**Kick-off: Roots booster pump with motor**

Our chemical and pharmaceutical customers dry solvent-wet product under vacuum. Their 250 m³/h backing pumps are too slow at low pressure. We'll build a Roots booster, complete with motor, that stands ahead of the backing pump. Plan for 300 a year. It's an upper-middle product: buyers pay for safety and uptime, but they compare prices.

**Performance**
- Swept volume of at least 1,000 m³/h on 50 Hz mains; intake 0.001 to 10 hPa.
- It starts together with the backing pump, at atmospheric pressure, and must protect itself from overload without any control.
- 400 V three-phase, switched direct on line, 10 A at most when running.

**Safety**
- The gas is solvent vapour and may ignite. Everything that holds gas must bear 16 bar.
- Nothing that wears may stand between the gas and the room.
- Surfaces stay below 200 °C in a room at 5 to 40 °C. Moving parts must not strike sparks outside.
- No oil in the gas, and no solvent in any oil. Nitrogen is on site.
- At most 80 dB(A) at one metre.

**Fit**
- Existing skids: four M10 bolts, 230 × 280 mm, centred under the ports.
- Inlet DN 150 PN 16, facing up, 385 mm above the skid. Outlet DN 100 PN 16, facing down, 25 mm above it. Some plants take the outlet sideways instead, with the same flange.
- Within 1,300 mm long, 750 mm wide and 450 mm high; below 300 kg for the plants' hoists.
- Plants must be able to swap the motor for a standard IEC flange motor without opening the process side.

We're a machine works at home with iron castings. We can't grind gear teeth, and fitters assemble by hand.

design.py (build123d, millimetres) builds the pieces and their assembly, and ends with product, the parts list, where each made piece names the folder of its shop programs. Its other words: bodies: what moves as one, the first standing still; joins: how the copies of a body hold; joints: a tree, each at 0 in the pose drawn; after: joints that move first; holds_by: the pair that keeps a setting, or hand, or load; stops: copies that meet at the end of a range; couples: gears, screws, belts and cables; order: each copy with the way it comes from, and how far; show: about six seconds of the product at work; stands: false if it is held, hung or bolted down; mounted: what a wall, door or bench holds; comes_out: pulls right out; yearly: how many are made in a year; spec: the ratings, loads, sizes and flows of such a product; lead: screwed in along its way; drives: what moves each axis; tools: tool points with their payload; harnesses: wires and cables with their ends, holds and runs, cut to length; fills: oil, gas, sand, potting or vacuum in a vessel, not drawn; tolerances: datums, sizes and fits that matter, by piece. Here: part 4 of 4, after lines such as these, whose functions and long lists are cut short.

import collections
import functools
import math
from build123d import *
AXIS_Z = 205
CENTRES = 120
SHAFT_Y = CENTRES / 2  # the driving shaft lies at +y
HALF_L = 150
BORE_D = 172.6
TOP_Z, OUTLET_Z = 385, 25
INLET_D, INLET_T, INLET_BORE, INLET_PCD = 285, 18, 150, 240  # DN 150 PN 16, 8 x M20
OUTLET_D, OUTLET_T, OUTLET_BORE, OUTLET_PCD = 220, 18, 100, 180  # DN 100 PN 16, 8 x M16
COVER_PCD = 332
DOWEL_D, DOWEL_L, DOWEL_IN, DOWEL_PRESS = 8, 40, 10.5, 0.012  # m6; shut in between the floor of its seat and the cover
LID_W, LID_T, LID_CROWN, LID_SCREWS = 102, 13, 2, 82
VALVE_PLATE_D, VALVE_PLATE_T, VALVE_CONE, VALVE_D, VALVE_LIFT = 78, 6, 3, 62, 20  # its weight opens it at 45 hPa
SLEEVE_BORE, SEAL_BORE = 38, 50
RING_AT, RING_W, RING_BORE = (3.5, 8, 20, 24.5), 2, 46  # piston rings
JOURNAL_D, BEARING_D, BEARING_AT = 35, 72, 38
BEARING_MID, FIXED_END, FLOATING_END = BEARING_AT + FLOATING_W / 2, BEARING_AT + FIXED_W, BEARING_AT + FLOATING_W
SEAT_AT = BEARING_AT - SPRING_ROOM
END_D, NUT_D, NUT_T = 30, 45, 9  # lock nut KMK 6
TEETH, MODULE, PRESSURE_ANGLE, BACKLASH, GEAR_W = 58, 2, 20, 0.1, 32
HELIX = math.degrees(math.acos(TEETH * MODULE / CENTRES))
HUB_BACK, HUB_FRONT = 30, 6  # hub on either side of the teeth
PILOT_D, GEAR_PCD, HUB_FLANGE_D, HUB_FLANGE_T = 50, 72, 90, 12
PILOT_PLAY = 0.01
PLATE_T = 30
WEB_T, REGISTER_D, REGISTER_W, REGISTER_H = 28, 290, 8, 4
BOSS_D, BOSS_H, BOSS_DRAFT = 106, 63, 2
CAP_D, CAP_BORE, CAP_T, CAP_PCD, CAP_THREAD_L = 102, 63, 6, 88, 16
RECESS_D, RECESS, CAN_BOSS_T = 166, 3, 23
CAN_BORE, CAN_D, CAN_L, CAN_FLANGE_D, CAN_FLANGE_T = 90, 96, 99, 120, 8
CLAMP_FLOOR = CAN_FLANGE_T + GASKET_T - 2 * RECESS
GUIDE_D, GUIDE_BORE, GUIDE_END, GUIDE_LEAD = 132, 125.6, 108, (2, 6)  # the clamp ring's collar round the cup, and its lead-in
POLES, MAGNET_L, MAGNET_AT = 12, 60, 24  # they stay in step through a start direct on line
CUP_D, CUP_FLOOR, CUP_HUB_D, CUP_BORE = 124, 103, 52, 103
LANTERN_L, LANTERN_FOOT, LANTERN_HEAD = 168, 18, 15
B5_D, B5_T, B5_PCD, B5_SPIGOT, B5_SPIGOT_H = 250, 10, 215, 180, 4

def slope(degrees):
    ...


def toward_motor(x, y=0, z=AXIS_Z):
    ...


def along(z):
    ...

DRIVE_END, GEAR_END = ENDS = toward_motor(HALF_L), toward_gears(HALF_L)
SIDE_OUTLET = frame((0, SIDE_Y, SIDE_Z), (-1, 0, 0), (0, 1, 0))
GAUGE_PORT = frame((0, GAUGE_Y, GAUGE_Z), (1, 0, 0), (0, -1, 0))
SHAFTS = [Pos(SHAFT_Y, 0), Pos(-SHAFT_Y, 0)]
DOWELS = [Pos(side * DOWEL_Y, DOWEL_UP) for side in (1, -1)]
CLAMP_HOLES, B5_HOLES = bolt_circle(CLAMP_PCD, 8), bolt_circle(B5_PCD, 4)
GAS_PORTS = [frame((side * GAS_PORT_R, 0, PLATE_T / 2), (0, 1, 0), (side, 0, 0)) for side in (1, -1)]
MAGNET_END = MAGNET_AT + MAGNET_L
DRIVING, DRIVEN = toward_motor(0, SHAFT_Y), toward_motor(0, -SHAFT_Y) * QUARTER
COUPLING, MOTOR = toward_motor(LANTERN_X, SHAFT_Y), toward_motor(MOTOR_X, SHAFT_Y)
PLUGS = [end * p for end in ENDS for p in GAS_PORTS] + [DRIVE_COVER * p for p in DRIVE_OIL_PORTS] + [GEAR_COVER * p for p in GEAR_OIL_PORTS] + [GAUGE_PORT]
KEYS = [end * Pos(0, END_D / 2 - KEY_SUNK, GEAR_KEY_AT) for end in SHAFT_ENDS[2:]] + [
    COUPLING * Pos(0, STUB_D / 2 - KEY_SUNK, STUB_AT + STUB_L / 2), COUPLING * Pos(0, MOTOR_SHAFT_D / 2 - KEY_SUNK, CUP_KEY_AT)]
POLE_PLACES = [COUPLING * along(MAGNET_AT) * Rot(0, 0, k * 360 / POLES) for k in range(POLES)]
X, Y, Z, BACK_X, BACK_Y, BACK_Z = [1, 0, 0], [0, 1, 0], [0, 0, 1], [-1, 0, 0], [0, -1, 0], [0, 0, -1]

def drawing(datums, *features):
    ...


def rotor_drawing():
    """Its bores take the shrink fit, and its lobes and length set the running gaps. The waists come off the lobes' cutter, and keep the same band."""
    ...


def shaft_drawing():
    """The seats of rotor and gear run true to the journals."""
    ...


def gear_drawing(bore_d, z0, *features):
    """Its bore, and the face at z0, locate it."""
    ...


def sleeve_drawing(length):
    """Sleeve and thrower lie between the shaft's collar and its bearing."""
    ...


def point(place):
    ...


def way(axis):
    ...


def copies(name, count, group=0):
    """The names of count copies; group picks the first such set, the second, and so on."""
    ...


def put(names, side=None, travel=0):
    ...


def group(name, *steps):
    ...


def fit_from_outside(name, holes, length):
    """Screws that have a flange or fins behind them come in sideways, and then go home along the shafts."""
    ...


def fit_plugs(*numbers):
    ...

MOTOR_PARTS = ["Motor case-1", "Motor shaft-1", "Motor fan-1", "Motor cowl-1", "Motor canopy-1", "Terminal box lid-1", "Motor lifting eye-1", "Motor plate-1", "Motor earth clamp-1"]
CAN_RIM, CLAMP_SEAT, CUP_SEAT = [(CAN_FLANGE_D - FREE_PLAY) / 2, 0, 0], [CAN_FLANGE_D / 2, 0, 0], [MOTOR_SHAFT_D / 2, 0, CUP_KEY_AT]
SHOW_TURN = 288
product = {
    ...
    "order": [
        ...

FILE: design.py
        put("Drive gutter-1", X, 60), put(copies("Gutter screw", 2), X, 20), put("Gear gutter-1", BACK_X, 60), put(copies("Gutter screw", 2, 1), BACK_X, 20),
        # gear end
        *[put(f"Key-{k + 1}", way(KEYS[k].y_axis), 10) for k in range(2)],
        put("Gear hub-1", BACK_X, 100), put("Driving gear-1", BACK_X, 100),

        {**put("Driven gear-1", BACK_X, 70), "lead": round(-math.pi * CENTRES / slope(HELIX), 1), "at": point(DRIVEN)},
        put(copies("Gear washer", 6), BACK_X, 30), put(copies("Gear screw", 6), BACK_X, 60),
        put(["Splash disc-2", "Nut washer-2"], BACK_X, 20), put(copies("Lock nut", 2, 1), BACK_X, 20),
        put("Gear cover-1", BACK_X, 130), put(copies("Cover screw", 8, 1), BACK_X, 70),
        # drive end
        put(copies("Spacer", 2), X, 170), put(["Splash disc-1", "Nut washer-1"], X, 150), put(copies("Lock nut", 2), X, 150),
        put("Drive cover-1", X, 200), put(copies("Cover screw", 8), X, 160),
        *[step for n, out in ((1, X), (2, BACK_X)) for step in (put(f"Sight glass seal-{n}", out, 10), put([f"Sight glass-{n}", f"Sight glass window-{n}"], out, 20))],
        *fit_plugs(*range(1, len(PLUGS) + 1)),
        # inner half of the coupling, balanced to G 2.5 after welding
        put("Key-3", Z, 10),
        group("inner rotor", put("Magnet hub-1"), *[put(f"Inner magnet-{k + 1}", way(place.x_axis), 10) for k, place in enumerate(POLE_PLACES)], put("Magnet sheath-1", X, 70)),
        put("@inner rotor", X, 60), put("End washer-1", X, 30), put("End lock washer-1", X, 30), put("End screw-1", X, 45),
        put("Can O-ring-1", X, 110), put("Can-1", X, 110), put("Can gasket-1", X, 110), put("Clamp ring-1", X, 120), put(copies("Clamp screw", 8), X, 35),
        # valve, blank and probe
        group("poppet", put("Valve poppet-1"), put("Valve bush-1", Z, 50), put("Valve disc-1", BACK_Z, 15), put("Circlip-1", BACK_Z, 10)), put("@poppet", Z, 125),
        group("lid", put("Valve lid-1"), put("Guide pin-1", BACK_Z, 20), put("Lid O-ring-1", BACK_Z, 80)), put("@lid", Z, 90), put(copies("Lid screw", 4), Z, 30),
        put("Blank O-ring-1", Y, 10), put("Side blank-1", Y, 20), put(copies("Blank bolt", 8), Y, 50),
        put(f"Plug seal-{len(PLUGS) + 1}", BACK_Y, 10), put("Probe fitting-1", BACK_Y, 20), put(["Probe stem-1", "Probe head-1", "Probe cap-1"], BACK_Y, 140),
        put("Probe cap screw-1", BACK_Y, 20), put(["Probe gland-1", "Probe gland insert-1"], BACK_X, 15),
        # lantern and motor; the cup is balanced to G 2.5 once its magnets' glue has cured
        group("lantern", put("Lantern-1"), put("Guard-1", X, 170), put(copies("Guard screw", 2), Z, 15)),
        put("@lantern", X, 120), *fit_from_outside("Lantern screw", B5_HOLES, 40),
        group("cup", put("Magnet cup-1"), *[put(pole, BACK_X, 70) for pole in copies("Outer magnet", POLES)]),
        group("motor", put(MOTOR_PARTS), put(["Motor gland-1", "Motor gland insert-1"], BACK_Y, 15), put("Key-4", Z, 10), put("@cup", BACK_X, 70), put("Set screw-1", Z, 50)),
        put("@motor", X, 150), *fit_from_outside("Motor washer", B5_HOLES, 5), *fit_from_outside("Motor bolt", B5_HOLES, 25.5),
        *[put([f"{name}-{n}" for name in names], out, 20) for n, out in ((1, BACK_X), (2, X)) for names in (["Earth lug", "Earth lug sleeve"], ["Earth lock washer"], ["Earth screw"])],
        put("Rating plate-1", BACK_X, 10), put(copies("Drive rivet", 4), BACK_X, 10), put("Warning label-1", BACK_X, 10),
    ],
    "tolerances": {
        # the dowels hold the bearing seats true to the chamber's bores
        "Housing": drawing([[HALF_L, 0, AXIS_Z + COVER_PCD / 2], *[point(DRIVE_END * along(-DOWEL_D) * p) for p in DOWELS]],
                           *[{"at": point(toward_motor(0) * p), "d": BORE_D, "size": "H7", "position": 0.05} for p in SHAFTS],
                           *[{"at": point(end * along(-DOWEL_D) * p), "size": "H7", "position": 0.05} for end in ENDS for p in DOWELS],
                           {"at": [-HALF_L, 0, AXIS_Z + COVER_PCD / 2], "place": 0.05}),
        "Bearing plate": drawing([[0, REGISTER_D / 3, 0], *[point(along(DOWEL_D) * p) for p in DOWELS]],
                                 *[{"at": point(along(DOWEL_D) * p), "size": "H7", "position": 0.04} for p in DOWELS],
                                 *[{"at": point(along(BEARING_MID) * p), "d": BEARING_D, "size": "H6", "position": 0.03, "ra": 0.8} for p in SHAFTS],
                                 *[{"at": point(along(RING_AT[1]) * p), "d": SEAL_BORE, "size": "H7", "position": 0.05} for p in SHAFTS],
                                 *[{"at": point(p * Pos(0, BEARING_D / 2 - 2, SEAT_AT)), "place": 0.05} for p in SHAFTS],
                                 {"at": [SHAFT_Y, CAP_PCD / 2, BOSS_H], "place": 0.05}),
        "Rotor": rotor_drawing(),
        **{name: shaft_drawing() for name in ("Driving shaft", "Driven shaft")},
        "Seal sleeve": sleeve_drawing(PLATE_T),
        "Oil thrower": sleeve_drawing(BEARING_AT - PLATE_T),
        # the teeth run true to the bores within 0.02; the gears are paired, and mesh at their marked high points
        "Driving gear": gear_drawing(END_D, -HUB_BACK),
        "Driven gear": gear_drawing(PILOT_D, 0),
        "Gear hub": gear_drawing(END_D, -HUB_BACK, {"at": [(PILOT_D - PILOT_PLAY) / 2, 0, GEAR_W / 2], "size": "js5", "position": 0.02}),
        # the cup meets the collar after 0.8, while its magnets are still 0.4 or more off the can
        "Can": drawing([[CAN_FLANGE_D / 2 - 3, 0, -2 * RECESS], CAN_RIM], {"at": CAN_RIM, "size": "h8"},
                       *[{"at": [d / 2, 0, MAGNET_END], "size": size, "position": 0.05} for d, size in ((CAN_D, "h9"), (CAN_BORE, "H9"))]),
        "Clamp ring": drawing([[CAN_FLANGE_D / 2 - 3, 0, CLAMP_FLOOR], CLAMP_SEAT], {"at": CLAMP_SEAT, "size": "H8"},
                              {"at": [GUIDE_BORE / 2, 0, MAGNET_END], "size": "H9", "position": 0.1}),
        "Magnet cup": drawing([CUP_SEAT, [CUP_HUB_D / 2 - 5, 0, LANTERN_L]], {"at": CUP_SEAT, "size": "H7"}, {"at": [CUP_D / 2, 0, MAGNET_END], "size": "h9", "position": 0.05}),
    },
    "show": [
        {"move": {"motor": SHOW_TURN * (k + 1), "overflow valve": lift}, "seconds": 1.25, "steady": True} for k, lift in enumerate((0, VALVE_LIFT, VALVE_LIFT, 0, 0))
    ],
    "spec": {
        "grams": 255000,
        "size": [None, None, TOP_Z + LID_T + LID_CROWN],
        "volts": 400, "watts": 3000, "rpm": 3000, "ip": 55, "range_c": [5, 40],  # the nominal speed, without the motor's slip; the room's temperature
        "vacuum": ["Housing-1", "Bearing plate-1", "Bearing plate-2", "Gear cover-1", "Drive cover-1", "Can-1", "Valve lid-1", "Side blank-1"], "mbar": 0.001, "bar": 16,
        # A booster works in medium vacuum, where oil sumps, bare iron and unvented threads are usual.
        "wetted": ["Housing-1", *copies("Bearing plate", 2), *copies("Rotor", 2), "Side blank-1", "Valve lid-1", "Guide pin-1", "Valve poppet-1", "Valve bush-1", "Valve disc-1", "Circlip-1", "Probe stem-1"],
        "meets": ["air", "nitrogen", "solvent vapour"],
        "mates": [["Housing-1", f"PCD {INLET_PCD}", [0, 0, TOP_Z], Z], ["Housing-1", f"PCD {OUTLET_PCD}", [0, 0, OUTLET_Z], BACK_Z],
                  ["Housing-1", f"PCD {OUTLET_PCD}", point(SIDE_OUTLET), Y], ["Lantern-1", f"PCD {B5_PCD}", point(MOTOR), X], ["Housing-1", "G3/8", point(GAUGE_PORT), BACK_Y],
                  *[[f"Bearing plate-{k + 1}", "G3/8", point(end * port), way((end * port).z_axis)] for k, end in enumerate(ENDS) for port in GAS_PORTS]],
        "loads": [{"in": "Housing-1", "bar": 16}, {"in": "Gear cover-1", "bar": 16}, {"in": "Drive cover-1", "bar": 16}, {"in": "Can-1", "bar": 16},
                  {"joint": "driving rotor", "newton_metres": 9.9}],
        # The overflow, from the outlet back to the inlet; the pumped gas goes down in the rotors' closed pockets and has no open passage
        "flows": [{"of": "air", "bar": 0.045, "in": [0, 0, OUTLET_Z + 5], "out": [0, 0, TOP_Z - 5], "open": {"overflow valve": VALVE_LIFT}}],
    },
}
